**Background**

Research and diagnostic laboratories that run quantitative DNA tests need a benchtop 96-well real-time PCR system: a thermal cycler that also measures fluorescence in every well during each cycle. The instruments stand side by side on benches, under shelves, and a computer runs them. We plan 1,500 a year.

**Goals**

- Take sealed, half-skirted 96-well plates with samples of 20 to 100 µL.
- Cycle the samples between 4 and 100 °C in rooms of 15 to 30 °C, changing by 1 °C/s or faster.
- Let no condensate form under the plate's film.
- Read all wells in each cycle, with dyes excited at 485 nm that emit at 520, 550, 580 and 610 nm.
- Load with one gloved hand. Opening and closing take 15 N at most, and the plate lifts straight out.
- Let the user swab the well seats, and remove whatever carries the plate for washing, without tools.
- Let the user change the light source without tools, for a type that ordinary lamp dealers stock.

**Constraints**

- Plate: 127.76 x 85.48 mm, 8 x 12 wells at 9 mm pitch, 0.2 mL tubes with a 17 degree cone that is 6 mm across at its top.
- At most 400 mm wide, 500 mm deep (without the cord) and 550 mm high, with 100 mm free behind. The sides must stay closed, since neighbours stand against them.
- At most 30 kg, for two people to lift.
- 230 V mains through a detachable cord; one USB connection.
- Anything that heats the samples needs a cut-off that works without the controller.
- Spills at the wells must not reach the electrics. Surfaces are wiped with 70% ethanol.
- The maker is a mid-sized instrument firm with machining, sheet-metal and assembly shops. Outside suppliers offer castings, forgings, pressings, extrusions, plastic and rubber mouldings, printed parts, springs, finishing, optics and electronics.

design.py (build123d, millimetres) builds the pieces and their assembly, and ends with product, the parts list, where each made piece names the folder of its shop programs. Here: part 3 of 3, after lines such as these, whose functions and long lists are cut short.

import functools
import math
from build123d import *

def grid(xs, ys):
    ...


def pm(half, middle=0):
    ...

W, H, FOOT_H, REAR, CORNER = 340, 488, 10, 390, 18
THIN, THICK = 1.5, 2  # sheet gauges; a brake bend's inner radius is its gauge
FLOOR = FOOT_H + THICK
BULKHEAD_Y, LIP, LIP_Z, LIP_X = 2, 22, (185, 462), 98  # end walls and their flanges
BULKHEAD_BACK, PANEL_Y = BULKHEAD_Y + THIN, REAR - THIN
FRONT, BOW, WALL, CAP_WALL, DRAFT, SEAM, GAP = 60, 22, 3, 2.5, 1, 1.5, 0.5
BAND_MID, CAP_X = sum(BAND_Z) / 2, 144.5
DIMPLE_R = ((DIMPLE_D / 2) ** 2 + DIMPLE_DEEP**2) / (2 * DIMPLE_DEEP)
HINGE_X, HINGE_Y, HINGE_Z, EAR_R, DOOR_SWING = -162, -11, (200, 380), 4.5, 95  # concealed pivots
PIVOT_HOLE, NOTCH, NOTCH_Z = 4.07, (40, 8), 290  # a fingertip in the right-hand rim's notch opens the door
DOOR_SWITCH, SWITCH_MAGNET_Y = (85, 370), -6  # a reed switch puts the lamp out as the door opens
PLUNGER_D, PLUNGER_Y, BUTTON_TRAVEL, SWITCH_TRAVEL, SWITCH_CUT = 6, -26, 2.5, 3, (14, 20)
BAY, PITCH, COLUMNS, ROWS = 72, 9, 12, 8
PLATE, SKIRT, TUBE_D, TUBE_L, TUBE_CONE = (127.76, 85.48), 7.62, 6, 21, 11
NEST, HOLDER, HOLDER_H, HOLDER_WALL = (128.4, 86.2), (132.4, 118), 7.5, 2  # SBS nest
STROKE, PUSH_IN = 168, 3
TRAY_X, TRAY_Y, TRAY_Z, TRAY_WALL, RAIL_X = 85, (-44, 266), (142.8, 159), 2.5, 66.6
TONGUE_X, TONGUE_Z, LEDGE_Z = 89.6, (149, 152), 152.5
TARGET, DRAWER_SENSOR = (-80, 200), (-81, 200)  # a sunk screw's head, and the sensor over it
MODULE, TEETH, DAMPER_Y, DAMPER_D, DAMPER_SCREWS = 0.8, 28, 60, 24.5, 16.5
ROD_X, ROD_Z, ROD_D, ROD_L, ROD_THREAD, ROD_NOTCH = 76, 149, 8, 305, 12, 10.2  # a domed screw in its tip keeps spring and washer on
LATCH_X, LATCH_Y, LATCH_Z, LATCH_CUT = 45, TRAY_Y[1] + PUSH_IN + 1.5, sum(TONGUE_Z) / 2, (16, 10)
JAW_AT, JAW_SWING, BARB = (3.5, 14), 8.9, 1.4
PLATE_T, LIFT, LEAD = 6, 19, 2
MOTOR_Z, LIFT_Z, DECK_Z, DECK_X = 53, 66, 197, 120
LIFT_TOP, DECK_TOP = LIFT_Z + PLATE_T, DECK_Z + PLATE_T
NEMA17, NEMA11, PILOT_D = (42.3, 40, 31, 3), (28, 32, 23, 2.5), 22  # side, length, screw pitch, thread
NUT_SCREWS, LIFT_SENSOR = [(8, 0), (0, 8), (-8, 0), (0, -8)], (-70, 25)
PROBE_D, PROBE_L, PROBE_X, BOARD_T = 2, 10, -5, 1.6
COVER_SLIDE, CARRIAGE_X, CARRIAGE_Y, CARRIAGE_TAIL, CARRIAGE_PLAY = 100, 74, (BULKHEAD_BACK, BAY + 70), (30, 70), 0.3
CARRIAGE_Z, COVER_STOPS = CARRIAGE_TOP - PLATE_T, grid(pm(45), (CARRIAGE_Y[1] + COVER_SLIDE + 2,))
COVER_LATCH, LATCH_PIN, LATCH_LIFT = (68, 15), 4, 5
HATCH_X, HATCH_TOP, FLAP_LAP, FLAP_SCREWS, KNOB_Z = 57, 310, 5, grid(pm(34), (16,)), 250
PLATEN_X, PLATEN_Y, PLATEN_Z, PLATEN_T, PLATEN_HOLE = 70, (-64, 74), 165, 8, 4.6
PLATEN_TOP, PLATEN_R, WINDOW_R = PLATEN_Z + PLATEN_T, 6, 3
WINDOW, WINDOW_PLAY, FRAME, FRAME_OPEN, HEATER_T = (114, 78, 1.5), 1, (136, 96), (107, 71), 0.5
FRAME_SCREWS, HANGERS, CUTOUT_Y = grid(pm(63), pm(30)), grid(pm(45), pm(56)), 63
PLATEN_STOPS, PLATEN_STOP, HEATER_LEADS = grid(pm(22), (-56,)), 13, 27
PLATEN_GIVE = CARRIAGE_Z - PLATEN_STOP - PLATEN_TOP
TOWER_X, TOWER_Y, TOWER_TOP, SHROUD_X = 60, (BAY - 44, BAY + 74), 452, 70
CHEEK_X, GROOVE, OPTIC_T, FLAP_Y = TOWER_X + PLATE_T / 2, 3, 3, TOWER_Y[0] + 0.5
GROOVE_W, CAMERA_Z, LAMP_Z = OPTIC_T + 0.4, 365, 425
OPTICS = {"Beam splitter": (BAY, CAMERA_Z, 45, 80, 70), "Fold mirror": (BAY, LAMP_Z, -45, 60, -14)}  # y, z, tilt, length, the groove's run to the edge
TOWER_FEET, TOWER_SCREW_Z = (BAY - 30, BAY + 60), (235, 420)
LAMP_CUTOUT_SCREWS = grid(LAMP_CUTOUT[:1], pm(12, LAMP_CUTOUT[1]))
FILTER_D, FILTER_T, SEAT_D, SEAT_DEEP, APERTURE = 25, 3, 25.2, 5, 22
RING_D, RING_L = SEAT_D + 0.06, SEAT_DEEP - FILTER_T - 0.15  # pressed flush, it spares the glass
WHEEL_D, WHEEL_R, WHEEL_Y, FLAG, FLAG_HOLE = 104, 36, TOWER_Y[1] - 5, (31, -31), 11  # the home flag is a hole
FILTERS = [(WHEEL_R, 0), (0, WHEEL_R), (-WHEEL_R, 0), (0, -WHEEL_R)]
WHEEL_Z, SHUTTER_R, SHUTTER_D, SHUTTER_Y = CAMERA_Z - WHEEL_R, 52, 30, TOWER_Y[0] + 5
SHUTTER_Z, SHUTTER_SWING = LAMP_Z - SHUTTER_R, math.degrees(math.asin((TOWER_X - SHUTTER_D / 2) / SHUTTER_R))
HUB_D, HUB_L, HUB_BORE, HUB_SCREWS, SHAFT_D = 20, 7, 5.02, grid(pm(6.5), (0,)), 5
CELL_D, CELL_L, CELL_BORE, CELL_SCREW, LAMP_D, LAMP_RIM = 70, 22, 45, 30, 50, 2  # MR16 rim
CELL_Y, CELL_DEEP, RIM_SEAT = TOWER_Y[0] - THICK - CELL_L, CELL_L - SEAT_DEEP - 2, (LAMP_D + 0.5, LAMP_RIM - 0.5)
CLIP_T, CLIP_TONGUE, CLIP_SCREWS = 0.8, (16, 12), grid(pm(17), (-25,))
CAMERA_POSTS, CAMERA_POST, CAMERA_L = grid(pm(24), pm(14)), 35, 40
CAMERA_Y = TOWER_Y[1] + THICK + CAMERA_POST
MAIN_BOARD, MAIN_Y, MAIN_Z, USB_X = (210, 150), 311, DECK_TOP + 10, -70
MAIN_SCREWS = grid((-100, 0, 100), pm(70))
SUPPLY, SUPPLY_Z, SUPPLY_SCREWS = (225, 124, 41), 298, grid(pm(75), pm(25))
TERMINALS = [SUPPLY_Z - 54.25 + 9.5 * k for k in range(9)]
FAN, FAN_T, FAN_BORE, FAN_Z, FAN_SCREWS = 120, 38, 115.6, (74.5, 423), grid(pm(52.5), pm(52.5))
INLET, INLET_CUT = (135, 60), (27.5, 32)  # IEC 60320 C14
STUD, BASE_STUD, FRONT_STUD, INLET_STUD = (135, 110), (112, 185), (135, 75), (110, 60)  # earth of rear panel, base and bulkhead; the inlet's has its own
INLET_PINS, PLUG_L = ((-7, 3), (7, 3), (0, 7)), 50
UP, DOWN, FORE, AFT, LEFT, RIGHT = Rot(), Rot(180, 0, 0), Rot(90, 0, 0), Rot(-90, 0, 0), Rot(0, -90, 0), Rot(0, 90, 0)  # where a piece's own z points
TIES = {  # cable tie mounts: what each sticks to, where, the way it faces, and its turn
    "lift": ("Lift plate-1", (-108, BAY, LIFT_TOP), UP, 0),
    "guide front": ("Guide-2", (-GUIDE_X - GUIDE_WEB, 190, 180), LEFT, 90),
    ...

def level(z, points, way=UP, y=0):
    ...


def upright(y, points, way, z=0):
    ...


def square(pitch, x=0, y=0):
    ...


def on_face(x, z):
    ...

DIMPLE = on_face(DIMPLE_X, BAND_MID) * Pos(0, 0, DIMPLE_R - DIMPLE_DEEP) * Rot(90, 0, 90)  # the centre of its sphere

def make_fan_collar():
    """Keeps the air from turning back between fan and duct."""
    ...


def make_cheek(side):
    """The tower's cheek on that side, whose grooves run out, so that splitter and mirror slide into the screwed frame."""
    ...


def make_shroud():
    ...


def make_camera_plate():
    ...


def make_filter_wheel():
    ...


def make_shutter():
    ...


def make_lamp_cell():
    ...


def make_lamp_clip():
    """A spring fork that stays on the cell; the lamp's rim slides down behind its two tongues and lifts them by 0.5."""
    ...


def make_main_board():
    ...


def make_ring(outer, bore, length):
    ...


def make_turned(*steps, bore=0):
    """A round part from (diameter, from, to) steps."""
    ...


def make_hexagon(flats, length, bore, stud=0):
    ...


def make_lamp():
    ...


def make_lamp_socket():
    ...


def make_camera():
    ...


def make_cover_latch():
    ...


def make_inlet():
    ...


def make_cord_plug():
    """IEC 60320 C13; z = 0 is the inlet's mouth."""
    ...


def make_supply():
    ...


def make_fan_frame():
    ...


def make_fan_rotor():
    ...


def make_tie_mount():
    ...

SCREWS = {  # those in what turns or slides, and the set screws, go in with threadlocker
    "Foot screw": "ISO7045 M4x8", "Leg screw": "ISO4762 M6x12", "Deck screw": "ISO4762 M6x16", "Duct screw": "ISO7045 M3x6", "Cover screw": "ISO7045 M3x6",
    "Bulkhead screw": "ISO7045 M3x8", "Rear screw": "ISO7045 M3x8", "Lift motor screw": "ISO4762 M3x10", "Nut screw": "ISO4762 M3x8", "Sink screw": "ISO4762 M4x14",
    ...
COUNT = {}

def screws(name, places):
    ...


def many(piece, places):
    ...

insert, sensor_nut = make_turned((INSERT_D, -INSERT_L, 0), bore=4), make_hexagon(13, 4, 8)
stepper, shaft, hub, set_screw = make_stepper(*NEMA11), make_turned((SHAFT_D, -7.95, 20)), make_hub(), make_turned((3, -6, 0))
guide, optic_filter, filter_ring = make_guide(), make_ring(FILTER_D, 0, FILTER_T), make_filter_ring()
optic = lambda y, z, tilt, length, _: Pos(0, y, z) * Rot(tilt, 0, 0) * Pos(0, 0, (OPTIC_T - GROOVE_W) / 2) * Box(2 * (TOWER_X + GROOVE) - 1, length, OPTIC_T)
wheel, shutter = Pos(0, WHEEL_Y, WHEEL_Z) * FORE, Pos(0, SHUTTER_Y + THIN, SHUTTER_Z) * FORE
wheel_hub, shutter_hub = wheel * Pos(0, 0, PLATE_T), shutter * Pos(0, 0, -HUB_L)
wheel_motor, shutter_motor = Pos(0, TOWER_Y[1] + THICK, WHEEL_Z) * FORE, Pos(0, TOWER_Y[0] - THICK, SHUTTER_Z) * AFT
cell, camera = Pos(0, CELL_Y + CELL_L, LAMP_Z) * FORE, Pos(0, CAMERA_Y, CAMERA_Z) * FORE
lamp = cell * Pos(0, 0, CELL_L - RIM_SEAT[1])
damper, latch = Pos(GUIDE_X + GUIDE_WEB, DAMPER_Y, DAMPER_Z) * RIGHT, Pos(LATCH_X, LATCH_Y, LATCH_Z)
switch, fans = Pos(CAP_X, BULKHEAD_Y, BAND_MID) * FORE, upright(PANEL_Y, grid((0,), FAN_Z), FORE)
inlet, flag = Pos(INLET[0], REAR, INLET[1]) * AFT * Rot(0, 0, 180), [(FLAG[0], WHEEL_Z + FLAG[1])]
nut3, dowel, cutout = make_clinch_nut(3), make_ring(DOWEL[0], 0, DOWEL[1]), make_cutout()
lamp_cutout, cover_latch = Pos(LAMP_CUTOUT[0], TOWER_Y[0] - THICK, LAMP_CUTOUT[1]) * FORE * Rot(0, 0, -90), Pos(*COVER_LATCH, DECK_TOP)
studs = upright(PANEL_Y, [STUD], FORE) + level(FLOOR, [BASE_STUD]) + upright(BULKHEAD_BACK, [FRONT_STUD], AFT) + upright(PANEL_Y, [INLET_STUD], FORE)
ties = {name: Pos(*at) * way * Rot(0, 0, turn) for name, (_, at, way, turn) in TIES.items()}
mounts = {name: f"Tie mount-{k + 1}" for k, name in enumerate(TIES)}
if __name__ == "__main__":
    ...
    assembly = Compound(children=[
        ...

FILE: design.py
        *screws("Cover stop", level(DECK_TOP, COVER_STOPS)),  # Cover stop
        cover_latch * make_cover_latch(),  # Cover latch-1
        cover_latch * make_turned((LATCH_PIN, -PLATE_T - LATCH_LIFT, 10), (8, 10, 18), (14, 18, 23)),  # Cover latch pin-1

        Pos(-CHEEK_X, 0) * make_cheek(-1),  # Left cheek-1
        Pos(CHEEK_X, 0) * make_cheek(1),  # Right cheek-1
        *screws("Tower screw", level(DECK_Z, grid(pm(CHEEK_X), TOWER_FEET), DOWN)),  # Tower screw
        optic(*OPTICS["Beam splitter"]),  # Beam splitter-1
        optic(*OPTICS["Fold mirror"]),  # Fold mirror-1
        make_shroud(),  # Shroud-1
        *screws("Shroud screw", upright(TOWER_Y[0] - THICK, grid(pm(CHEEK_X), TOWER_SCREW_Z), FORE)),  # Shroud screw
        cell * make_lamp_cell(),  # Lamp cell-1
        *screws("Cell screw", upright(TOWER_Y[0], grid(pm(CELL_SCREW), (LAMP_Z,)), AFT)),  # Cell screw
        lamp * make_lamp(),  # Lamp-1
        lamp * Pos(0, 0, 38) * make_lamp_socket(),  # Lamp socket-1
        cell * Pos(0, 0, CELL_L) * make_lamp_clip(),  # Lamp clip-1
        *screws("Clip screw", upright(CELL_Y - CLIP_T, CLIP_SCREWS, FORE, LAMP_Z)),  # Clip screw
        lamp_cutout * cutout,  # Lamp cutout-1
        *screws("Lamp cutout screw", upright(TOWER_Y[0] - THICK - 0.8, LAMP_CUTOUT_SCREWS, FORE)),  # Lamp cutout screw
        *many(nut3, upright(TOWER_Y[0], LAMP_CUTOUT_SCREWS, AFT)),  # Shroud nut
        cell * Pos(0, 0, SEAT_DEEP - FILTER_T) * optic_filter,  # Excitation filter-1
        *many(optic_filter, [wheel * p for p in level(PLATE_T - SEAT_DEEP, FILTERS)]),  # Emission filter
        *many(filter_ring, [wheel * p for p in level(PLATE_T - RING_L, FILTERS)] + [cell]),  # Filter ring
        *many(stepper, [wheel_motor, shutter_motor]),  # Stepper
        *many(shaft, [wheel_motor, shutter_motor]),  # Stepper shaft
        *many(hub, [wheel_hub, shutter_hub]),  # Hub
        *many(set_screw, [p * Pos(0, SHAFT_D / 2 + 6, HUB_L / 2) * AFT for p in (wheel_hub, shutter_hub)]),  # Set screw
        shutter * make_shutter(),  # Shutter-1
        *screws("Shutter screw", [shutter * p for p in level(THIN, HUB_SCREWS)]),  # Shutter screw
        *screws("Shutter motor screw", upright(TOWER_Y[0], square(NEMA11[2]), AFT, SHUTTER_Z)),  # Shutter motor screw
        wheel * make_filter_wheel(),  # Filter wheel-1
        *screws("Wheel screw", [wheel * p for p in level(0, HUB_SCREWS, DOWN)]),  # Wheel screw
        *screws("Wheel motor screw", upright(TOWER_Y[1], square(NEMA11[2]), FORE, WHEEL_Z)),  # Wheel motor screw
        *many(make_ring(8, 0, 30), upright(WHEEL_Y + 0.8, flag, AFT)),  # Wheel sensor
        *many(sensor_nut, upright(TOWER_Y[1], flag, FORE) + upright(TOWER_Y[1] + THICK, flag, AFT)),  # Wheel sensor nut
        Pos(0, TOWER_Y[1]) * make_camera_plate(),  # Camera plate-1
        *screws("Camera plate screw", upright(TOWER_Y[1] + THICK, grid(pm(CHEEK_X), TOWER_SCREW_Z), AFT)),  # Camera plate screw
        camera * make_camera(),  # Camera-1
        camera * make_turned((25.4, -4, 0), (30, 0, CAMERA_Y - WHEEL_Y - 1)),  # Camera lens-1
        *many(make_hexagon(5.5, CAMERA_POST, 3, 6), [camera * Pos(*p) for p in CAMERA_POSTS]),  # Camera post
        *screws("Camera screw", upright(TOWER_Y[1], CAMERA_POSTS, FORE, CAMERA_Z)),  # Camera screw

        Pos(0, MAIN_Y, MAIN_Z) * make_main_board(),  # Main board-1
        *many(make_hexagon(5.5, MAIN_Z - DECK_TOP, 3, 6), level(DECK_TOP, MAIN_SCREWS, y=MAIN_Y)),  # Board post
        *screws("Board screw", level(MAIN_Z + BOARD_T, MAIN_SCREWS, y=MAIN_Y)),  # Board screw
        Pos(0, PANEL_Y, SUPPLY_Z) * FORE * make_supply(),  # Power supply-1
        *screws("Supply screw", upright(REAR, SUPPLY_SCREWS, AFT, SUPPLY_Z)),  # Supply screw
        *many(make_fan_frame(), fans),  # Fan
        *many(make_fan_rotor(), fans),  # Fan rotor
        fans[0] * Pos(0, 0, FAN_T) * make_fan_collar(),  # Fan collar-1
        *screws("Fan screw", [p for z in FAN_Z for p in upright(REAR, FAN_SCREWS, AFT, z)]),  # Fan screw
        inlet * make_inlet(),  # Inlet-1
        inlet * Pos(0, 0, 3) * make_cord_plug(),  # Cord plug-1
        *many(make_ring(4, 0, 12), [p * Pos(0, 0, -t) for p, t in zip(studs, (THIN, THICK, THIN, THIN))]),  # Earth stud
        *many(make_hexagon(7, 3.2, 4), [p * Pos(0, 0, 2) for p in studs]),  # Earth nut
        *many(make_tie_mount(), ties.values()),  # Tie mount
    ])

    def each(name, count=None):
        return [f"{name}-{k + 1}" for k in range(count or COUNT[name])]

    def made(material, finish, *names, **more):
        return {name: {"folder": name.lower().replace(" ", "_"), "material": material, "finish": finish, **more} for name in names}

    def bought(what, material, finish, grams, *names, **more):
        return {name: {"bought": what, "material": material, "finish": finish, "grams": grams, **more} for name in names}

    def thread(d, pitch, low, high, male=True, places=((0, 0),)):
        return [{"male": male, "d": d, "pitch": pitch, "from": [x, y, low], "to": [x, y, high]} for x, y in places]

    def pressed(*sets):
        return [[copy, host, "press"] for name, count, host in sets for copy in each(name, count)]

    def clinch(name):
        nuts = each(name, 4)
        return put(LEFT, nuts[0], travel=10), put(RIGHT, nuts[1], travel=10), put(UP, *nuts[2:], travel=10)

    def put(way, *copies, travel=40, **more):
        return {"put": list(copies), "from": list((way * Pos(0, 0, 1)).position), "travel": travel, **more}

    def stick(*hosts):
        return [put(way, mounts[name], travel=10) for name, (host, _, way, _) in TIES.items() if host in hosts]

    def group(name, *steps):
        return {"group": name, "steps": list(steps)}

    def first(*copies):
        return {"put": list(copies)}

    BEIGE, GREY, BLACK = "#c2b8ae", "#8f8580", "#222224 anodised aluminium"
    LIFT_MOTOR, STEPPER = "lead screw stepper motor 17 x 40, Tr8 x 2, 45 long, wound for 1.2 A, 200 N", "hybrid stepper motor 28 x 32, shaft 5, 0.67 A, 0.06 N m"
    FAN_UNIT, SWITCH_UNIT = "axial fan 120 x 120 x 38, 24 V, 185 m3/h, 7 W", "latching push switch 250 V 10 A, snap-in, latches at 2, travel 3"
    LATCH_UNIT, DAMPER_UNIT = "push-push latch, snap-in, 3 mm panel, with heart cam and spring, holds 30 N", "one-way rotary damper, silicone oil, 3 N cm at 20 rpm, with pinion, module 0.8, 28 teeth"
    PLUNGER_UNIT = "indexing plunger M8 x 1 with knob, pin 4, stroke 5, spring 4 to 12 N"
    pieces = {
        **made("PC-ABS V0", f"{BEIGE} plastic", "Door", "Lower panel"),
        **made("PC-ABS V0", f"{GREY} plastic", "Drawer front", "Power button", "Status bezel"),
        **made("PC", "#857c98 plastic", "Status film"),
        **made("steel DC01", f"{BEIGE} paint", "Cover"),
        **made("steel DC01", "black paint", "Bulkhead", "Glare shield"),
        **made("galvanised steel DX51D", "zinc steel", "Base", "Rear panel", "Duct", "Baffle", "Hinge bar", "Hinge bracket", "Latch bracket"),
        **made("PBT-GF30", "black plastic", "Tray", "Plate holder"),
        **made("PPS-GF40", "black plastic", "Retainer"),
        **made("PC", "black plastic", "Holder bar"),
        **made("rubber EPDM", "#9db8d8 rubber", "Rim gasket"),  # a cushion under the plate; it seals nothing
        **made("foam", "#c8622a rubber", "Block gasket", "Board gasket"),  # closed-cell silicone sponge
        **made("foam", "black rubber", "Light skirt", "Fan collar"),  # very soft silicone foam
        **made("aluminium 6063-T6", "aluminium", "Guide", "Heat sink"),
        **made("aluminium 6061-T6", "aluminium", "Deck", "Motor plate", "Lift plate", "Leg", "Block"),
        **made("aluminium 6061-T6", BLACK, "Platen", "Carriage", "Hub", "Left cheek", "Right cheek", "Filter wheel", "Lamp cell", "Filter ring", "Spring rod"),
        **made("aluminium 5052-H32", BLACK, "Shroud", "Camera plate", "Shutter", "Cover flap"),
        **made("stainless steel 303", "stainless steel", "Post"),
        **made("stainless steel 304", "stainless steel", "Window frame"),
        **made("stainless spring steel 301", "stainless steel", "Lamp clip", flexible=True),
        **made("spring steel", "spring steel", "Drawer spring", "Platen spring"),
        **made("borosilicate glass 3.3", "clear", "Window"),
        **made("FR4", "green", "Main board", "Link board", "Status board"),
        **{name: {"bought": size} for name, size in SCREWS.items()},
        **{f"{name} insert": {"bought": "INSERT M4x6"} for name in ("Panel", "Bezel", "Front", "Door", "Button")},
        **{f"{name} nut": {"bought": "CLINCH M3"} for name in ("Base", "Bulkhead", "Rear", "Duct", "Baffle", "Shroud")},
        **{f"{name} sensor nut": {"bought": "ISO4035 M8x1"} for name in ("Drawer", "Lift", "Wheel", "Door")},
        **{f"{name} dowel": {"bought": "ISO2338 3x12"} for name in ("Guide", "Sink", "Block")},
        **{name: {"bought": size} for name, size in (("Magnet", "MAGNET 10x4"), ("Set screw", "ISO4026 M3x6"), ("Lock pin", "ISO2338 8x80"), ("Spring washer", "ISO7089 M8"), ("Earth stud", "STUD M4x12"),
                                                     ("Leg stud", "ISO4026 M6x25"), ("Foot nut", "CLINCH M4"), ("Pivot nut", "ISO10511 M3"), ("Strap nut", "ISO10511 M4"))},
        **bought("hexagon nut M4 with captive toothed washer", "zinc steel", "zinc steel", 1, "Earth nut", threads=thread(4, 0.7, 0, 3.2, False)),
        **bought("toothed lock washer DIN 6798 A 3.2", "spring steel", "zinc steel", 0.05, "Cover washer"),  # they bite through the paint and earth the cover
        **bought("check strap of polyester webbing 15 x 1, eyelets 340 apart, 1 kN", "fabric", "black fabric", 5, "Check strap"),
        **bought("brass eyelet 4.3, rim 9", "brass", "brass", 0.4, "Strap eyelet"),
        **bought("rubber grommet for a 16 mm hole, 16 x 12, 1.5 mm panel", "rubber", "black rubber", 1, "Grommet", flexible=True),
        **bought("shoulder screw 5 x 20, M4 x 5, 12.9", "alloy steel 12.9", "blackened steel", 5.5, "Button guide", "Hanger", threads=thread(4, 0.7, 0, -5)),
        **bought("self-clinching standoff, unthreaded, 7.1 x 5.1 x 16", "stainless steel 303", "stainless steel", 2.4, "Button sleeve"),
        **bought("thermal fuse 128 C, 15 A, axial 4 x 11, sleeved", "brass", "white plastic", 1, "Block fuse"),
        **bought("sealed 96-well PCR plate, 0.2 ml, half skirt", "PP medical", "#e4e8ec plastic", 25, "PCR plate"),
        **bought("screw-on bumper 20 x 10, M4, 9 kg", "rubber", "black rubber", 4, "Foot"),
        **bought("self-adhesive bumper 5 x 2", "rubber", "black rubber", 0.05, "Buffer"),
        **bought("shoulder screw 4 x 6, M3, 12.9", "alloy steel 12.9", "blackened steel", 2, "Pivot", threads=thread(3, 0.5, 0, -7)),
        **bought("mushroom knob 20 x 18, M4", "phenolic", "black plastic", 4, "Cover knob", threads=thread(4, 0.7, 0, 18, False)),
        **bought(PLUNGER_UNIT, "stainless steel 303", "stainless steel", 7, "Cover latch", threads=thread(8, 1, 0, -PLATE_T)),
        **bought(PLUNGER_UNIT, "stainless steel 303", "black plastic", 5, "Cover latch pin"),
        **bought("self-adhesive cable tie mount 19 x 19", "PA6", "white plastic", 1, "Tie mount"),
        **bought("PTFE washer 4.3 x 8 x 0.5", "PTFE", "white plastic", 0.1, "Pivot washer"),
        **bought("eight disc springs 8 x 3.2 x 0.5, in four opposed pairs, 660 N at 4.25", "spring steel", "blackened steel", 1.3, "Disc spring"),
        **bought("large washer DIN 9021, 3.2 x 9 x 0.8", "zinc steel", "zinc steel", 0.35, "Clamp washer"),
        **bought("heavy washer DIN 7349, 6.4 x 17 x 3", "zinc steel", "zinc steel", 4.6, "Deck washer"),
        **bought("insulating washer 4.3 x 9 x 1", "phenolic laminate", "brown plastic", 0.1, "Sink washer"),
        **bought("flanged sintered bush 12 x 18 x 16, flange 24 x 3", "sintered bronze", "bronze", 19, "Bush"),

        **bought("brass pillar M3 x 10, male-female", "brass", "brass", 2, "Board post", threads=thread(3, 0.5, 0, -6) + thread(3, 0.5, 10, 3, False)),
        **bought("brass pillar M3 x 13, male-female", "brass", "brass", 3, "Platen stop", threads=thread(3, 0.5, 0, -5)),
        **bought("brass pillar M3 x 35, male-female", "brass", "brass", 8, "Camera post", threads=thread(3, 0.5, 0, -6) + thread(3, 0.5, 35, 28, False)),
        **bought(LIFT_MOTOR, "laminated steel", "black paint", 275, "Lift motor", threads=thread(3, 0.5, 0, -4.5, False, square(NEMA17[2]))),
        **bought(LIFT_MOTOR, "stainless steel 304", "rolled steel", 20, "Lead screw", threads=thread(8, LEAD, 3, 45)),
        **bought("flanged lead screw nut Tr8 x 2", "brass", "brass", 14, "Lift nut", threads=thread(8, LEAD, -5, 10, False)),
        **bought(STEPPER, "laminated steel", "black paint", 110, "Stepper", threads=thread(2.5, 0.45, 0, -3.75, False, square(NEMA11[2]))),
        **bought(STEPPER, "stainless steel 303", "ground steel", 4, "Stepper shaft"),
        **bought(LATCH_UNIT, "acetal (POM)", "black plastic", 2, "Latch", "Latch jaw"),
        **bought(DAMPER_UNIT, "acetal (POM)", "white plastic", 4, "Damper", "Damper pinion"),
        **bought(SWITCH_UNIT, "PA6 V0", "black plastic", 6, "Power switch", "Switch plunger"),
        **bought(FAN_UNIT, "PBT-GF30 V0", "black plastic", 150, "Fan", "Fan rotor"),
        **bought("inductive sensor M8 x 30, 1.5 mm on all metals, NPN 24 V, with leads", "stainless steel 303", "stainless steel", 10, "Lift sensor", "Wheel sensor", threads=thread(8, 1, 0, 30)),
        **bought("inductive sensor M8 x 50, 2 mm, NPN 24 V, with leads", "stainless steel 303", "stainless steel", 15, "Drawer sensor", threads=thread(8, 1, 0, 50)),
        **bought("reed sensor M8 x 30, normally open, 10 mm, with leads", "stainless steel 303", "stainless steel", 8, "Door sensor", threads=thread(8, 1, 0, 30)),
        **bought("Peltier module for thermal cycling 30 x 30 x 4, 71 couples, 8 V 8 A, 64 W, between phase-change sheets", "alumina", "white ceramic", 14, "Peltier module"),
        **bought("Pt1000 temperature sensor 2 x 10, class A", "alumina", "white ceramic", 0.2, "Block probe"),
        **bought("silicone foil heater 24 V 100 W with thermistor", "silicone", "#c8622a rubber", 6, "Heater"),
        **bought("bimetal disc thermostat, 130 C, opens when hot, 10 A, flat tabs", "phenolic", "black plastic", 6, "Cutout"),
        **bought("bimetal disc thermostat, 80 C, opens when hot, gold contacts, flat tabs", "phenolic", "black plastic", 6, "Lamp cutout"),
        **bought("halogen reflector lamp MR16, GU5.3, 12 V 75 W", "quartz glass", "chrome", 28, "Lamp"),
        **bought("ceramic lamp socket GU5.3, 10 A, with leads", "steatite", "white ceramic", 6, "Lamp socket"),
        **bought("Fresnel lens 125 x 80 x 3, f 250", "acrylic", "clear", 36, "Fresnel lens"),
        **bought("plate beam splitter 125 x 80 x 3, 45 degrees", "glass", "clear", 75, "Beam splitter"),
        **bought("front surface mirror 125 x 60 x 3", "glass", "chrome", 56, "Fold mirror"),
        **bought("band-pass filter 25 x 3, 485 nm, heat reflecting", "glass", "#3060d0 glass", 4, "Excitation filter"),
        **bought("band-pass filter 25 x 3, set of 520, 550, 580 and 610 nm", "glass", "#d0b030 glass", 4, "Emission filter"),
        **bought("CCD camera 2/3 inch, C-mount, USB, 5 V 2.5 W", "aluminium", "black paint", 180, "Camera", threads=thread(25.4, 0.794, 0, -6, False) + thread(3, 0.5, 0, -8, False, CAMERA_POSTS)),
        **bought("C-mount lens 16 mm f/1.4", "glass", "black paint", 70, "Camera lens", threads=thread(25.4, 0.794, 0, -4)),
        **bought("enclosed power supply 24 V 600 W, 25 A, 225 x 124 x 41", "aluminium", "aluminium", 980, "Power supply", threads=thread(4, 0.7, 0, 4, False, SUPPLY_SCREWS)),
        **bought("moulded C13 plug of a detachable mains cord, 10 A", "PVC", "black plastic", 25, "Cord plug"),
        **bought("IEC appliance inlet C14, 10 A, with fuse T 6.3 A, snap-in, 1.5 mm panel", "PA6 V0", "black plastic", 15, "Inlet"),
    }

    bodies = {
        "frame": ["Base-1"],
        "door": ["Door-1", "Hinge bar-1", "Glare shield-1", *each("Door insert", 6), *each("Door screw"), "Shield screw-1", "Strap screw-1", "Strap eyelet-1", *each("Magnet", 3)],
        "button": ["Power button-1", "Switch plunger-1", *each("Button insert", 2), *each("Button guide", 2)],
        "drawer": ["Tray-1", "Drawer front-1", "Plate holder-1", "Rim gasket-1", "Holder bar-1", "Buffer-1", "Spring washer-1", *each("Tray screw"), *each("Front screw"), *each("Front insert", 2)],
        "plate": ["PCR plate-1"],
        "jaw": ["Latch jaw-1"],
        "pinion": ["Damper pinion-1"],
        "screw": ["Lead screw-1"],
        "lift": ["Lift plate-1", "Lift nut-1", "Heat sink-1", "Link board-1", "Board gasket-1", "Block-1", "Block probe-1", "Block gasket-1", "Retainer-1", "Lock pin-1", mounts["lift"],
                 *each("Bush", 4), *each("Peltier module", 6), *each("Block fuse", 2), *each("Clamp washer", 9), *each("Disc spring", 9), *each("Nut screw"), *each("Sink screw"), *each("Clamp screw"),
                 *each("Sink washer", 4), *each("Sink dowel", 2), *each("Block dowel", 2), *each("Retainer screw")],
        "cover latch": ["Cover latch pin-1"],
        "carriage": ["Carriage-1", "Light skirt-1", "Fresnel lens-1", "Cover flap-1", "Cover knob-1", "Knob screw-1", mounts["lid"], *each("Flap screw"), *each("Hanger", 4), *each("Platen stop", 2)],
        "platen": ["Platen-1", "Window-1", "Heater-1", "Window frame-1", "Cutout-1", *each("Frame screw"), *each("Cutout screw")],
        "wheel": ["Filter wheel-1", "Stepper shaft-1", "Hub-1", "Set screw-1", *each("Emission filter", 4), *each("Filter ring", 4), *each("Wheel screw")],
        "shutter": ["Shutter-1", "Stepper shaft-2", "Hub-2", "Set screw-2", *each("Shutter screw")],
        "sink fan": ["Fan rotor-1"],
        "lamp fan": ["Fan rotor-2"],
    }

    joins = [
        *pressed(("Panel insert", 4, "Lower panel-1"), ("Bezel insert", 2, "Status bezel-1"), ("Front insert", 2, "Drawer front-1"), ("Door insert", 6, "Door-1"),
                 ("Button insert", 2, "Power button-1")),  # knurled, and melted into their holes
        *pressed(("Foot nut", 4, "Base-1"), ("Base nut", 4, "Base-1"), ("Bulkhead nut", 4, "Bulkhead-1"), ("Rear nut", 4, "Rear panel-1"),
                 ("Duct nut", 4, "Duct-1"), ("Baffle nut", 2, "Baffle-1"), ("Bush", 4, "Lift plate-1"), ("Filter ring", 4, "Filter wheel-1"), ("Shroud nut", 2, "Shroud-1"),
                 ("Button sleeve", 2, "Bulkhead-1"), ("Guide dowel", 4, "Deck-1"), ("Sink dowel", 2, "Lift plate-1"), ("Block dowel", 2, "Heat sink-1")),
        *[[copy, host, "press"] for copy, host in zip(each("Earth stud", 4), ("Rear panel-1", "Base-1", "Bulkhead-1", "Rear panel-1"))],
        *[[copy, "Link board-1", "solder"] for copy in each("Block fuse", 2)],  # also bedded on the block's flange in heat-conducting cement
        *[[mounts[name], host, "glue"] for name, (host, *_) in TIES.items()],
        *[[copy, "Door-1", "glue"] for copy in each("Magnet", 3)],
        *[[copy, "Link board-1", "solder"] for copy in [*each("Peltier module", 6), "Block probe-1"]],
        *[[f"{name}-1", f"{side} cheek-1", "glue"] for name in OPTICS for side in ("Left", "Right")],  # a dab of silicone, once the frame is square
        ["Filter ring-5", "Lamp cell-1", "press"], ["Lock pin-1", "Lift plate-1", "press"],
        ["Fresnel lens-1", "Carriage-1", "glue"], ["Light skirt-1", "Carriage-1", "glue"], ["Buffer-1", "Tray-1", "glue"], ["Fan collar-1", "Fan-1", "glue"],
        ["Power button-1", "Switch plunger-1", "press"],  # a light push fit; the two guide screws keep the button captive
        ["Lamp socket-1", "Lamp-1", "press"], ["Cord plug-1", "Inlet-1", "press"],  # plugged: spring contacts grip the pins
        ["Status film-1", "Status bezel-1", "glue"], ["Rim gasket-1", "Plate holder-1", "glue"], ["Block probe-1", "Block-1", "glue"], ["Heater-1", "Platen-1", "glue"],
        ["Link board-1", "Heat sink-1", "glue"], ["Board gasket-1", "Link board-1", "glue"], ["Plate holder-1", "Tray-1", "rests"],
        ["Latch-1", "Latch bracket-1", "snap"], ["Power switch-1", "Bulkhead-1", "snap"], ["Inlet-1", "Rear panel-1", "snap"], ["Grommet-1", "Bulkhead-1", "snap"],
    ]

    def joint(name, kind, moves, at, axis, span=None, on="frame", **more):
        return {"name": name, "type": kind, "on": on, "moves": moves, "at": list(at), "axis": list(axis), **({"range": list(span)} if span else {}), **more}

    joints = [
        joint("power", "slide", "button", switch.position, (0, 1, 0), (0, BUTTON_TRAVEL), holds_by=["Power switch-1", "Switch plunger-1"]),  # it rests part-way in while on
        joint("door", "hinge", "door", (HINGE_X, HINGE_Y, HINGE_Z[0]), (0, 0, -1), (0, DOOR_SWING), holds_by=["Magnet-1", "Bulkhead-1"]),  # the check strap ends its swing
        joint("latch", "hinge", "jaw", (latch * Pos(*JAW_AT)).position, (0, 0, 1), (0, JAW_SWING), holds_by=["Latch-1", "Latch jaw-1"]),  # a push on the drawer works the jaw through the latch's cam
        joint("drawer", "slide", "drawer", (0, BAY, LATCH_Z), (0, -1, 0), (-PUSH_IN, STROKE), after={"latch": JAW_SWING}, holds_by=["Latch jaw-1", "Tray-1"]),
        joint("damper", "hinge", "pinion", damper.position, (1, 0, 0)),
        joint("plate", "slide", "plate", (0, BAY, LEDGE_Z), (0, 0, 1), (0, 40), on="drawer", comes_out=True, after={"latch": JAW_SWING, "drawer": STROKE}),
        joint("lead screw", "hinge", "screw", (0, BAY, MOTOR_Z), (0, 0, -1), (0, 360 * LIFT / LEAD)),
        joint("lift", "slide", "lift", (0, BAY, LIFT_Z), (0, 0, 1), (0, LIFT)),
        joint("cover latch", "slide", "cover latch", cover_latch.position, (0, 0, 1), (0, LATCH_LIFT), holds_by=["Cover latch-1", "Cover latch pin-1"], after={"door": DOOR_SWING}),
        joint("heated cover", "slide", "carriage", (0, BAY, CARRIAGE_Z), (0, 1, 0), (0, COVER_SLIDE), holds_by=["Cover latch pin-1", "Carriage-1"], after={"door": DOOR_SWING, "cover latch": LATCH_LIFT}),
        joint("platen", "slide", "platen", (0, BAY, PLATEN_Z), (0, 0, 1), (0, PLATEN_GIVE), on="carriage"),
        joint("wheel", "hinge", "wheel", wheel.position, (0, 1, 0)),
        joint("shutter", "hinge", "shutter", shutter.position, (0, 1, 0), pm(SHUTTER_SWING), holds_by=["Stepper-2", "Stepper shaft-2"]),  # held by the motor's current and detent
        joint("sink fan", "hinge", "sink fan", fans[0].position, (0, 1, 0)),
        joint("lamp fan", "hinge", "lamp fan", fans[1].position, (0, 1, 0)),
    ]

    order = [
        first("Base-1"), put(UP, *each("Foot nut", 4)), put(LEFT, "Base nut-1", "Base nut-2"), put(RIGHT, "Base nut-3", "Base nut-4"), put(DOWN, "Earth stud-2"),
        *stick("Base-1"), put(DOWN, *each("Foot", 4)), put(DOWN, *each("Foot screw")),
        group("thermal unit", first("Heat sink-1"), put(UP, *each("Block dowel", 2)), put(UP, "Link board-1"), put(UP, *each("Peltier module", 6)), put(UP, "Block-1"),
              put(DOWN, *each("Clamp washer", 9)), put(DOWN, *each("Disc spring", 9)), put(DOWN, *each("Clamp screw"), travel=60),
              put(AFT, "Block probe-1"), put(UP, *each("Block fuse", 2)), put(UP, "Board gasket-1", "Block gasket-1"), put(UP, "Retainer-1"), put(UP, *each("Retainer screw"))),
        group("lift", first("Lift plate-1"), put(UP, *each("Bush", 4), *each("Sink dowel", 2), "Lock pin-1"), put(DOWN, "Lift nut-1"), put(DOWN, *each("Nut screw")),
              put(UP, *each("Sink washer", 4)), put(UP, "@thermal unit", travel=80), put(DOWN, *each("Sink screw"))),
        group("lift drive", first("Motor plate-1"), put(DOWN, "Lift motor-1", "Lead screw-1", travel=60), put(UP, *each("Lift motor screw")),
              put(DOWN, "Lift sensor-1"), put(DOWN, "Lift sensor nut-1"), put(UP, "Lift sensor nut-2"), put(UP, "@lift", travel=60),
              put(UP, *each("Post", 4), travel=100), put(DOWN, *each("Leg stud", 4)), put(DOWN, *each("Leg", 4))),
        put(UP, "@lift drive", travel=60), put(DOWN, *each("Leg screw")),
        group("baffle", first("Baffle-1"), put(UP, *each("Baffle nut", 2))), put(UP, "@baffle", travel=200),
        group("duct", first("Duct-1"), put(UP, *each("Duct nut", 4))), put(UP, "@duct", travel=200), put(DOWN, *each("Duct screw")),
        group("platen", first("Platen-1"), put(UP, "Window-1"), put(UP, "Heater-1", "Cutout-1"), put(UP, "Window frame-1"), put(UP, *each("Frame screw"), *each("Cutout screw"))),
        group("heated cover", first("Carriage-1"), *stick("Carriage-1"), put(UP, "Fresnel lens-1", "Cover flap-1"), put(UP, *each("Flap screw")), put(FORE, "Cover knob-1"), put(AFT, "Knob screw-1"),
              put(DOWN, "Light skirt-1", *each("Platen stop", 2)), put(DOWN, *each("Platen spring", 4)), put(DOWN, "@platen"), put(DOWN, *each("Hanger", 4))),
        group("shutter", first("Hub-2"), put(FORE, "Shutter-1"), put(FORE, *each("Shutter screw"))),
        group("lamp cell", first("Lamp cell-1"), put(AFT, "Excitation filter-1"), put(AFT, "Filter ring-5"), put(FORE, "Lamp clip-1"), put(FORE, *each("Clip screw")),
              {"put": ["Lamp-1"], "path": [[0, 0, 16], [0, -40, 0]]}, put(FORE, "Lamp socket-1")),
        group("shroud", first("Shroud-1"), put(AFT, *each("Shroud nut", 2)), put(FORE, "Lamp cutout-1"), put(FORE, *each("Lamp cutout screw")),
              put(FORE, "@lamp cell"), put(AFT, *each("Cell screw")), put(FORE, "Stepper-2", "Stepper shaft-2"), put(AFT, *each("Shutter motor screw")),
              put(AFT, "@shutter"), put(UP, "Set screw-2", travel=12)),
        group("wheel", first("Filter wheel-1"), put(FORE, *each("Emission filter", 4), "Hub-1"), put(FORE, *each("Filter ring", 4)), put(AFT, *each("Wheel screw"))),
        group("camera", first("Camera-1"), put(FORE, "Camera lens-1", *each("Camera post", 4))),
        group("camera plate", first("Camera plate-1"), put(AFT, "Stepper-1", "Stepper shaft-1", "Wheel sensor-1"), put(FORE, *each("Wheel motor screw"), "Wheel sensor nut-1"),
              put(AFT, "Wheel sensor nut-2"), put(AFT, "@camera", travel=60), put(FORE, *each("Camera screw")), put(FORE, "@wheel"), put(UP, "Set screw-1", travel=60)),
        group("latch", first("Latch bracket-1"), put(FORE, "Latch-1", "Latch jaw-1")),
        group("deck", first("Deck-1"), put(UP, *each("Guide dowel", 4)), *stick("Deck-1"), put(UP, "Left cheek-1", "Right cheek-1"), put(DOWN, *each("Tower screw")),
              put(Rot(-45, 0, 0), "Beam splitter-1", travel=150), put(AFT, "@camera plate"), put(AFT, *each("Camera plate screw")),
              put(Rot(45, 0, 0), "Fold mirror-1", travel=75), put(UP, "@shroud", travel=260), put(FORE, *each("Shroud screw")),
              put(DOWN, "@heated cover", travel=130), put(DOWN, "@latch"), put(DOWN, *each("Latch screw"), travel=12),
              *[{"put": [copy], "path": [[0, 0, -8], [x, 0, 0]]} for copy, x in zip(each("Guide", 2), (60, -60))], put(UP, *each("Guide screw"), *each("Cover stop")),
              put(UP, "Cover latch-1", "Cover latch pin-1", travel=15), put(UP, "Drawer sensor-1", travel=60), put(UP, "Drawer sensor nut-1"),
              put(UP, *each("Board post", 6)), put(UP, "Main board-1"), put(UP, *each("Board screw"))),
        put(UP, "@deck", travel=100), put(UP, *each("Deck washer", 4)), put(UP, *each("Deck screw")),
        group("lower panel", first("Lower panel-1"), put(AFT, *each("Panel insert", 4))),
        group("bezel", first("Status bezel-1"), put(FORE, "Status film-1"), put(AFT, *each("Bezel insert", 2), "Status board-1"), put(AFT, *each("Status screw"))),
        group("button", first("Power button-1"), put(AFT, *each("Button insert", 2))),
        group("bulkhead", first("Bulkhead-1"), *clinch("Bulkhead nut"), put(FORE, "Earth stud-3", *each("Button sleeve", 2), "Grommet-1"), put(FORE, "@lower panel"), put(FORE, "@bezel"),
              put(AFT, *each("Facia screw")), put(FORE, "Power switch-1", "Switch plunger-1"), put(FORE, "@button"), put(AFT, *each("Button guide", 2)),
              put(AFT, "Door sensor-1"), put(FORE, "Door sensor nut-1"), put(AFT, "Door sensor nut-2")),
        put(FORE, "@bulkhead", travel=80), put(DOWN, *each("Floor screw")[::2]), put(FORE, *each("Bulkhead screw")),
        group("drawer front", first("Drawer front-1"), put(AFT, *each("Front insert", 2))),
        group("holder", first("Plate holder-1"), put(UP, "Rim gasket-1")),
        group("drawer", first("Tray-1"), put(FORE, "Buffer-1", travel=10), put(UP, "Holder bar-1"), put(UP, *each("Tray screw")), put(FORE, "@drawer front"), put(AFT, *each("Front screw")), put(UP, "@holder"), put(UP, "PCR plate-1")),
        put(FORE, "@drawer", travel=340, aside={"Latch jaw-1": [1.8, 0, 0]}), put(RIGHT, "Stop screw-1"),  # its tongues are greased, so that the spring runs it fully out
        put(RIGHT, "Damper-1", "Damper pinion-1"), put(RIGHT, *each("Damper screw")),
        group("rear panel", first("Rear panel-1"), *clinch("Rear nut"), put(AFT, "Earth stud-1", "Earth stud-4", "Inlet-1"), put(FORE, "Power supply-1", "Spring rod-1"),
              put(FORE, "Fan-1", "Fan rotor-1"), put(FORE, "Fan-2", "Fan rotor-2"), put(FORE, "Fan collar-1"), put(AFT, *each("Supply screw"), *each("Fan screw"), "Rod screw-1"),
              put(FORE, "Drawer spring-1", travel=310), put(FORE, "Spring washer-1", travel=200), put(FORE, "Rod screw-2")),
        put(AFT, "@rear panel", travel=320), put(DOWN, *each("Floor screw")[1::2]), put(AFT, *each("Rear screw")),
        *stick("Lift plate-1", "Guide-2", "Right cheek-1", "Rear panel-1"),
        group("strap", first("Check strap-1"), put(FORE, "Strap eyelet-2", travel=10), put(FORE, "Strap screw-2", travel=14)),
        group("door", first("Door-1"), put(AFT, *each("Door insert", 6), *each("Magnet", 3)), put(AFT, "Hinge bar-1", "Glare shield-1"), put(AFT, *each("Door screw"), "Shield screw-1"), put(AFT, "@strap"),
              put(AFT, "Strap eyelet-1", travel=10), put(AFT, "Strap screw-1", travel=14),
              put(AFT, *each("Pivot washer", 2)), put(AFT, "Hinge bracket-1"), put(UP, "Pivot-1"), put(DOWN, "Pivot-2"), put(DOWN, "Pivot nut-1", travel=10), put(UP, "Pivot nut-2", travel=10)),
        put(FORE, "@door", travel=70), put(AFT, *each("Hinge screw")),
        {"put": ["Strap nut-1"], "path": [[0, 12, 0], [100, 0, 0]]},
        put(FORE, "Earth nut-1", travel=12), {"put": ["Earth nut-2"], "path": [[0, 0, 70], [100, 0, 0]]}, put(AFT, "Earth nut-3", travel=12),  # they clamp the harness's ring terminals
        {"put": ["Earth nut-4"], "path": [[0, -45, 0], [100, 0, 0]]},
        put(UP, "Cover-1", travel=470), put(LEFT, *each("Cover washer", 8)[:4]), put(RIGHT, *each("Cover washer", 8)[4:]), put(LEFT, *each("Cover screw")[:4]), put(RIGHT, *each("Cover screw")[4:]), put(AFT, "Cord plug-1"),
    ]

    def socket(ref, board="Main board-1"):
        return {"board": board, "ref": ref}

    def end(copy, by, at, out, row=(0, 0, 1), **more):
        return {"on": copy, "by": by, "at": list(at), "out": list(out), "row": list(row), **more}

    def tie(name, bundle):
        at = (ties[name] * Pos(0, 0, 4.5 + bundle / 2)).position
        return {name: {"tie": mounts[name], "at": list(at), "along": list(Plane(ties[name]).x_dir)}}

    def fork(at, along, name="fork"):
        return {name: {"at": list(at), "along": list(along)}}

    def cores(start, finish, size, amps, *wires, skip=0):
        """Wires, each a net and a colour, from pin 1 onward; at the finish they skip so many pins."""
        return [[wire.split()[0], f"{start}.{k + 1}", f"{finish}.{k + 1 + skip}", f"{size} {wire.split()[1]}", amps] for k, wire in enumerate(wires)]

    def coils(name, size, amps):
        return cores("motor", "main", size, amps, f"{name}_1A black", f"{name}_1B green", f"{name}_2A red", f"{name}_2B blue")

    def sensor(net, skip):
        return cores("sensor", "main", "AWG26", 0.02, "+24S brown", f"{net} black", "GND blue", skip=skip)

    def terminals(**pins):
        places = {pin: [SUPPLY[0] / 2 - 8.5, PANEL_Y - SUPPLY[2] + 13, TERMINALS[k]] for pin, k in pins.items()}
        return end("Power supply-1", "fork", [sum(v) / len(v) for v in zip(*places.values())], (1, 0, 0), (0, -1, 0), pins=places)

    def covered(cover, *via):
        return {"via": via, "cover": cover}

    def harness(name, ends, holds, runs, wires=(), **more):
        return {"name": name, "after": "Hinge screw-1", "ends": ends, "holds": holds, "runs": runs, "wires": list(wires), **more}

    inlet_y, inlet_z = REAR - 32, INLET[1] + 3
    harnesses = [
        harness("Mains",
                {"inlet": end("Inlet-1", "spade 6.3", (INLET[0], inlet_y, inlet_z), (0, -1, 0),
                              pins={"L": [INLET[0] + 7, inlet_y, inlet_z], "N": [INLET[0] - 7, inlet_y, inlet_z], "PE": [INLET[0], inlet_y, inlet_z + 4]}),
                 "switch": end("Power switch-1", "spade 4.8", (CAP_X, BULKHEAD_Y + 32, BAND_MID), (0, 1, 0), pitch=10),
                 "stud": end("Earth stud-1", "ring M4", (STUD[0], PANEL_Y, STUD[1]), (-1, 0, 0), (0, -1, 0)), "supply": terminals(PE=6, N=7, L=8),
                 "earth": end("Earth stud-4", "ring M4", studs[3].position, (-1, 0, 0), (0, -1, 0)),
                 "base": end("Earth stud-2", "ring M4", (*BASE_STUD, FLOOR), (0, 1, 0), (0, 0, 1)), "front": end("Earth stud-3", "ring M4", studs[2].position, (0, 0, -1), (0, 1, 0))},
                {**tie("floor front", 4), **tie("floor rear", 4), **tie("mains low", 5), **tie("mains high", 5), **fork((135, 305, 62), (0, -1, 0))},
                [covered("sleeve", "switch", 160, (142, 75, 90), "floor front", 140, "floor rear", 80, "fork"), ["inlet", 45, "fork"], ["stud", 120, (105, 350, 95), "fork"],
                 ["earth", 120, (85, 350, 55), "fork"], ["base", 85, "floor rear"], ["front", 130, (135, 35, 32), "floor front"], covered("sleeve", "fork", 140, (150, 350, 105), "mains low", 95, "mains high", 85, (145, 368, 305), "supply")],
                [["L", "inlet.L", "switch.1", "0.75 mm2 brown", 3], ["L1", "switch.2", "supply.L", "0.75 mm2 brown", 3], ["N", "inlet.N", "supply.N", "0.75 mm2 blue", 3],
                 *[["PE", *pair, "0.75 mm2 green-yellow"] for pair in (("inlet.PE", "earth.1"), ("stud.1", "supply.PE"), ("stud.1", "base.1"), ("base.1", "front.1"))]]),
        harness("Supply", {"supply": terminals(**{str(k + 1): k for k in range(6)}), "main": socket("J1")}, {},
                [["supply", 145, (140, 335, 280), (105, 316, 285), "main"]], cores("supply", "main", "AWG16", 8, *["+24V red"] * 3, *["GND black"] * 3)),
        harness("Block", {"power": socket("J1", "Link board-1"), "sense": socket("J2", "Link board-1"), "bridge": socket("J2"), "main": socket("J12")},
                {**tie("lift", 7), **tie("guide front", 7), **tie("guide rear", 7), **fork((-138, 322, 228), (0, 0, 1)), **fork((-92, 73, 82), (-1, 0, 0), "root")},
                [["power", 30, "root"], ["sense", 48, "root"], ["root", 16, "lift"], ["fork", 90, (-117, 331, 262), "bridge"], ["fork", 75, (-115, 314, 250), "main"],
                 covered("braid", "lift", 210, (-150, 95, 105), (-135, 140, 165), "guide front", 74, "guide rear", 110, (-125, 308, 178), "fork")],
                cores("power", "bridge", "AWG18 silicone", 6, "PA red", "PA red", "PB black", "PB black")
                + cores("sense", "main", "AWG26 silicone", 0.01, "T_BLOCK white", "T_BLOCK>RTD_P grey", "GND>RTD_N violet", "GND black", "T_SINK yellow")),
        harness("Lift", {"motor": end("Lift motor-1", "lead", (-NEMA17[0] / 2, BAY, FLOOR + 7), (-1, 0, 0), (0, 1, 0)), "main": socket("J5"),
                         "sensor": end("Lift sensor-1", "lead", (LIFT_SENSOR[0], BAY + LIFT_SENSOR[1], LIFT_Z - 30.5), (0, 0, -1), (0, 1, 0))},
                {**tie("floor motor", 4), **tie("floor left", 4), **fork((-92, 74, 19), (-1, 0, 0))},
                [["motor", 75, "fork"], ["sensor", 48, "fork"], ["fork", 18, "floor motor"],
                 covered("sleeve", "floor motor", 165, (-138, 110, 20), "floor left", 300, (-150, 262, 100), (-135, 269, 235), "main")],
                coils("LIFT", "AWG24", 1.2) + sensor("LIFT_HOME", 4)),
        harness("Lid", {"heater": end("Heater-1", "lead", (HEATER_LEADS, BAY + FRAME[1] / 2 + 8, PLATEN_TOP + 2), (0, 1, 0), (1, 0, 0)), "main": socket("J4"),
                        "cutout": end("Cutout-1", "spade 4.8", (0, BAY + CUTOUT_Y + 15, PLATEN_TOP + 10.6), (0, 1, 0), (1, 0, 0), pitch=9)},
                {**tie("lid", 4), **tie("lid loop", 4), **fork((5, 181, 184), (0, 1, 0))},
                [["heater", 62, "fork"], ["cutout", 22, "fork"], ["fork", 20, "lid"],
                 covered("sleeve", "lid", 165, (-25, 270, 186), "lid loop", 220, (-132, 288, 215), (-105, 280, 268), (-55, 255, 275), "main")],
                [["+24H", "main.1", "cutout.1", "AWG20 silicone red", 4.2], ["SAFE", "cutout.2", "heater.1", "AWG20 silicone red", 4.2], ["HEAT", "heater.2", "main.2", "AWG20 silicone black", 4.2],
                 ["T_LID", "heater.3", "main.4", "AWG22 PTFE white"], ["GND", "heater.4", "main.5", "AWG22 PTFE white"]], after="Board screw-1"),
        harness("Lamp", {"socket": end("Lamp socket-1", "lead", (lamp * Pos(8.5, 0, 43)).position, (1, 0, 0)), "power": socket("J3"), "main": socket("J7"),
                         "motor": end("Stepper-2", "lead", (NEMA11[0] / 2, 10, SHUTTER_Z), (1, 0, 0)),
                         "door": end("Door sensor-1", "lead", (DOOR_SWITCH[0], BULKHEAD_Y + 25, DOOR_SWITCH[1]), (0, 1, 0)),
                         "cutout": end("Lamp cutout-1", "spade 4.8", (lamp_cutout * Pos(0, 15, 10.6)).position, (1, 0, 0), pitch=9)},
                {**tie("cheek high", 5), **tie("cheek low", 5), **fork((70, 200, 255), (0, 1, 0))},
                [["socket", 185, (45, -28, 430), (54, 3, 425), (80, 22, 415), "cheek high"], ["motor", 125, (70, 14, 370), "cheek high"],
                 ["door", 47, "cheek high"], ["cutout", 85, (95, 35, 385), "cheek high"],
                 ["cheek high", 122, (74, 118, 352), "cheek low", 95, (74, 160, 252), "fork"], ["fork", 60, "power"], ["fork", 70, "main"]],
                cores("socket", "power", "AWG18 silicone", 6.3, "GND white", "+12V white") + coils("SHUTTER", "AWG26", 0.7)
                + [[*wire, "AWG22 orange", 0.01] for wire in (("LAMP", "main.5", "door.1"), ("DOOR_SHUT", "door.2", "cutout.1"), ("LAMP_OK", "cutout.2", "main.6"))]),
        harness("Wheel", {"motor": end("Stepper-1", "lead", (0, TOWER_Y[1] + 28, WHEEL_Z - NEMA11[0] / 2), (0, 0, -1), (1, 0, 0)), "main": socket("J6"),
                          "sensor": end("Wheel sensor-1", "lead", (flag[0][0], WHEEL_Y + 30.8, flag[0][1]), (0, 1, 0))},
                fork((20, 215, 275), (0, 0.7, -0.7)), [["motor", 70, "fork"], ["sensor", 55, "fork"], ["fork", 65, "main"]], coils("WHEEL", "AWG26", 0.7) + sensor("WHEEL_HOME", 5)),
        harness("Drawer", {"sensor": end("Drawer sensor-1", "lead", (*DRAWER_SENSOR, TRAY_Z[1] + 50.8), (0, 0, 1), (1, 0, 0)), "main": socket("J8")}, {},
                [["sensor", 92, (-70, 222, 245), "main"]], sensor("DRAWER", 0)),
        harness("Status", {"lamps": {**socket("J1", "Status board-1"), "after": "Status screw-1"}, "main": socket("J9")}, {**tie("deck front", 3), **tie("deck rear", 3)},
                [["lamps", 180, (-CAP_X, BULKHEAD_Y, BAND_MID), (-138, 30, 205), (-105, 45, 218), "deck front", 123, "deck rear", 88, (-94, 225, 240), "main"]],
                cores("lamps", "main", "AWG26", 0.03, "+5V red", "GND black", "RUN green", "ERROR yellow")),
        *[harness(name.capitalize(), {"fan": end(f"Fan-{k + 1}", "lead", (-FAN / 2, PANEL_Y - 3, FAN_Z[k] - 30), (-1, 0, 0)), "main": socket(f"J{10 + k}")}, tie(name, 2.5),
                  [["fan", lead, name, tail, over, "main"]], cores("fan", "main", "AWG24", 0.3, "+24S red", "GND black"))
          for k, (name, lead, tail, over) in enumerate((("sink fan", 155, 215, (-150, 305, 250)), ("lamp fan", 115, 170, (-120, 320, 285))))],
        harness("Camera", {"camera": end("Camera-1", "USB-B", (0, CAMERA_Y + CAMERA_L, CAMERA_Z), (0, 1, 0), (1, 0, 0)), "main": socket("J15")}, {},
                [["camera", 185, (-10, 315, 345), "main"]], cables=[{"kind": "USB cable", "d": 4, "from": "camera", "to": "main", "amps": 0.5}]),
        harness("Mains cord", {"plug": end("Inlet-1", "C13", (inlet * Pos(0, 5, 3 + PLUG_L)).position, (0, 1, 0), (1, 0, 0), drawn="Cord plug-1"),
                               "wall": {"by": "open", "at": [400, 610, 3.5], "out": [-0.7, -0.7, 0]}}, {},
                [["plug", 350, (215, 490, 15), (324, 539, 3.5), "wall"]], cables=[{"kind": "3x0.75 black mains cord", "d": 6.5, "from": "plug", "to": "wall", "amps": 3}], after="Cord plug-1"),
    ]

    def act(name, joint, start, finish, grip, at, by, *curve):
        return {"act": name, "joint": joint, "from": start, "to": finish, "grip": grip, "at": list(at), "hold": "Base-1", "by": by, "curve": curve, "source": "worked"}

    dimple, rim = Pos(0, DIMPLE_R, 0) * DIMPLE, (0, BAY - PLATE[1] / 2, LEDGE_Z + HOLDER_WALL + 5)
    slide = ["Drawer spring-1", ["Tray-1", "Guide-1"], ["Tray-1", "Guide-2"], "bought latch and damper"]
    spec = {
        "size": [W, None, H], "grams": 25500, "volts": 230, "watts": 600, "hot": {"Heater-1": 105},
        "mates": [["Plate holder-1", "SBS nest"], ["Block-1", "tube 0.2 hole"], ["Block-1", "pitch 9"], ["Platen-1", "pitch 9"], ["PCR plate-1", "SBS plate"]],
        "wetted": ["PCR plate-1"], "meets": ["water", "ethanol"], "range_c": [4, 100],
        "work": [{"drive": "lead screw", "by": "motor", "out": "lift", "travel": LIFT, "newtons": 130, "rated": 290}],
        "acts": [
            act("key press", "power", 0, BUTTON_TRAVEL, "Power button-1", on_face(CAP_X, BAND_MID).position, ["bought latching switch"], (0, 1.5), (2, 4.5), (BUTTON_TRAVEL, 5)),
            act("push to unlatch", "drawer", 0, -PUSH_IN, "Drawer front-1", dimple.position, slide, (0, 9), (-PUSH_IN, 12)),
            act("plate in nest", "plate", 40, 0, "PCR plate-1", rim, [["PCR plate-1", "Plate holder-1"]], (40, -0.25), (1, -0.25), (0, 1)),
            act("drawer", "drawer", STROKE, -PUSH_IN, "Drawer front-1", dimple.position, slide, (STROKE, 6), (10, 9), (0, 11), (-PUSH_IN, 12)),
            act("plate out of nest", "plate", 0, 40, "PCR plate-1", rim, [["PCR plate-1", "Plate holder-1"]], (0, 0.5), (5, 0.25), (40, 0.25)),
            act("door", "door", 0, DOOR_SWING, "Door-1", (W / 2 - 1, -SEAM - NOTCH[1], NOTCH_Z), ["Magnet-1", "Magnet-2"], (0, 35), (1, 3), (5, 0.5), (DOOR_SWING, 0.5)),
            act("raise the cover's latch", "cover latch", 0, LATCH_LIFT, "Cover latch pin-1", (*COVER_LATCH, DECK_TOP + 20), ["bought latch"], (0, 4), (LATCH_LIFT, 12)),
            act("push the heated cover back", "heated cover", 0, COVER_SLIDE, "Cover knob-1", (0, FLAP_Y - 18, KNOB_Z + 5), [["Carriage-1", copy] for copy in each("Guide", 2)], (0, 4), (5, 3), (COVER_SLIDE, 3)),
        ],
    }

    product = {
        "name": "96-well real-time PCR system",
        "yearly": 1500,
        "pieces": pieces,
        "bodies": bodies,
        "joins": joins,
        "joints": joints,
        "stops": [{"joint": name, "at": at, "between": list(pair)} for name, at, *pair in (
            ("power", BUTTON_TRAVEL, "Power button-1", "Bulkhead-1"), ("door", 0, "Magnet-1", "Bulkhead-1"),
            ("drawer", -PUSH_IN, "Tray-1", "Latch-1"), ("drawer", STROKE, "Buffer-1", "Stop screw-1"), ("lift", 0, "Bush-1", "Motor plate-1"), ("lift", LIFT, "Bush-1", "Post-1"),
            ("platen", 0, "Platen-1", "Hanger-1"), ("platen", PLATEN_GIVE, "Platen-1", "Platen stop-1"),
            ("heated cover", 0, "Carriage-1", "Bulkhead-1"), ("heated cover", COVER_SLIDE, "Carriage-1", "Cover stop-1"),
            ("shutter", -SHUTTER_SWING, "Shutter-1", "Left cheek-1"), ("shutter", SHUTTER_SWING, "Shutter-1", "Right cheek-1"))],
        "couples": [
            {"follows": "lift", "drive": "lead screw", "ratio": LEAD / 360, "between": ["Lift nut-1", "Lead screw-1"]},
            {"follows": "damper", "drive": "drawer", "ratio": 360 / (math.pi * MODULE * TEETH), "between": ["Damper pinion-1", "Tray-1"]},
        ],
        "followers": [{"joint": "plate", "between": ["PCR plate-1", "Block-1"], "toward": -1}, {"joint": "platen", "between": ["Platen-1", "PCR plate-1"], "toward": -1}],
        "slings": [["Check strap-1", "frame", "door"]],
        "bends": [["Lamp clip-1", "Lamp-1"], ["Light skirt-1", "Window frame-1"]],
        "springs": [
            {"copy": "Drawer spring-1", "from": ["frame", [ROD_X, PANEL_Y, ROD_Z]], "to": ["drawer", [ROD_X, TRAY_Y[1] + 1.6, ROD_Z]]},
            *[{"copy": copy, "from": ["platen", [x, BAY + y, PLATEN_TOP]], "to": ["carriage", [x, BAY + y, CARRIAGE_Z]]} for copy, (x, y) in zip(each("Platen spring", 4), HANGERS)],
        ],
        "order": order,
        "harnesses": harnesses,
        "spec": spec,
        "show": [
            {"move": {"power": BUTTON_TRAVEL}, "seconds": 0.3}, {"move": {"power": 0}, "seconds": 0.2}, {"light": True, "seconds": 0.3},
            {"move": {"drawer": -PUSH_IN}, "seconds": 0.2}, {"move": {"latch": JAW_SWING}, "seconds": 0.1}, {"move": {"drawer": STROKE}, "seconds": 3},
            {"move": {"plate": 40}, "seconds": 0.6}, {"move": {"plate": 0}, "seconds": 0.6},
            {"move": {"drawer": -PUSH_IN}, "seconds": 1.1}, {"move": {"latch": 0}, "seconds": 0.1}, {"move": {"drawer": 0}, "seconds": 0.1},
            {"move": {"lead screw": 360 * LIFT / LEAD}, "seconds": 0.8}, {"move": {"shutter": 40, "wheel": 360, "sink fan": 1440, "lamp fan": 1440}, "seconds": 0.8},
        ],
    }
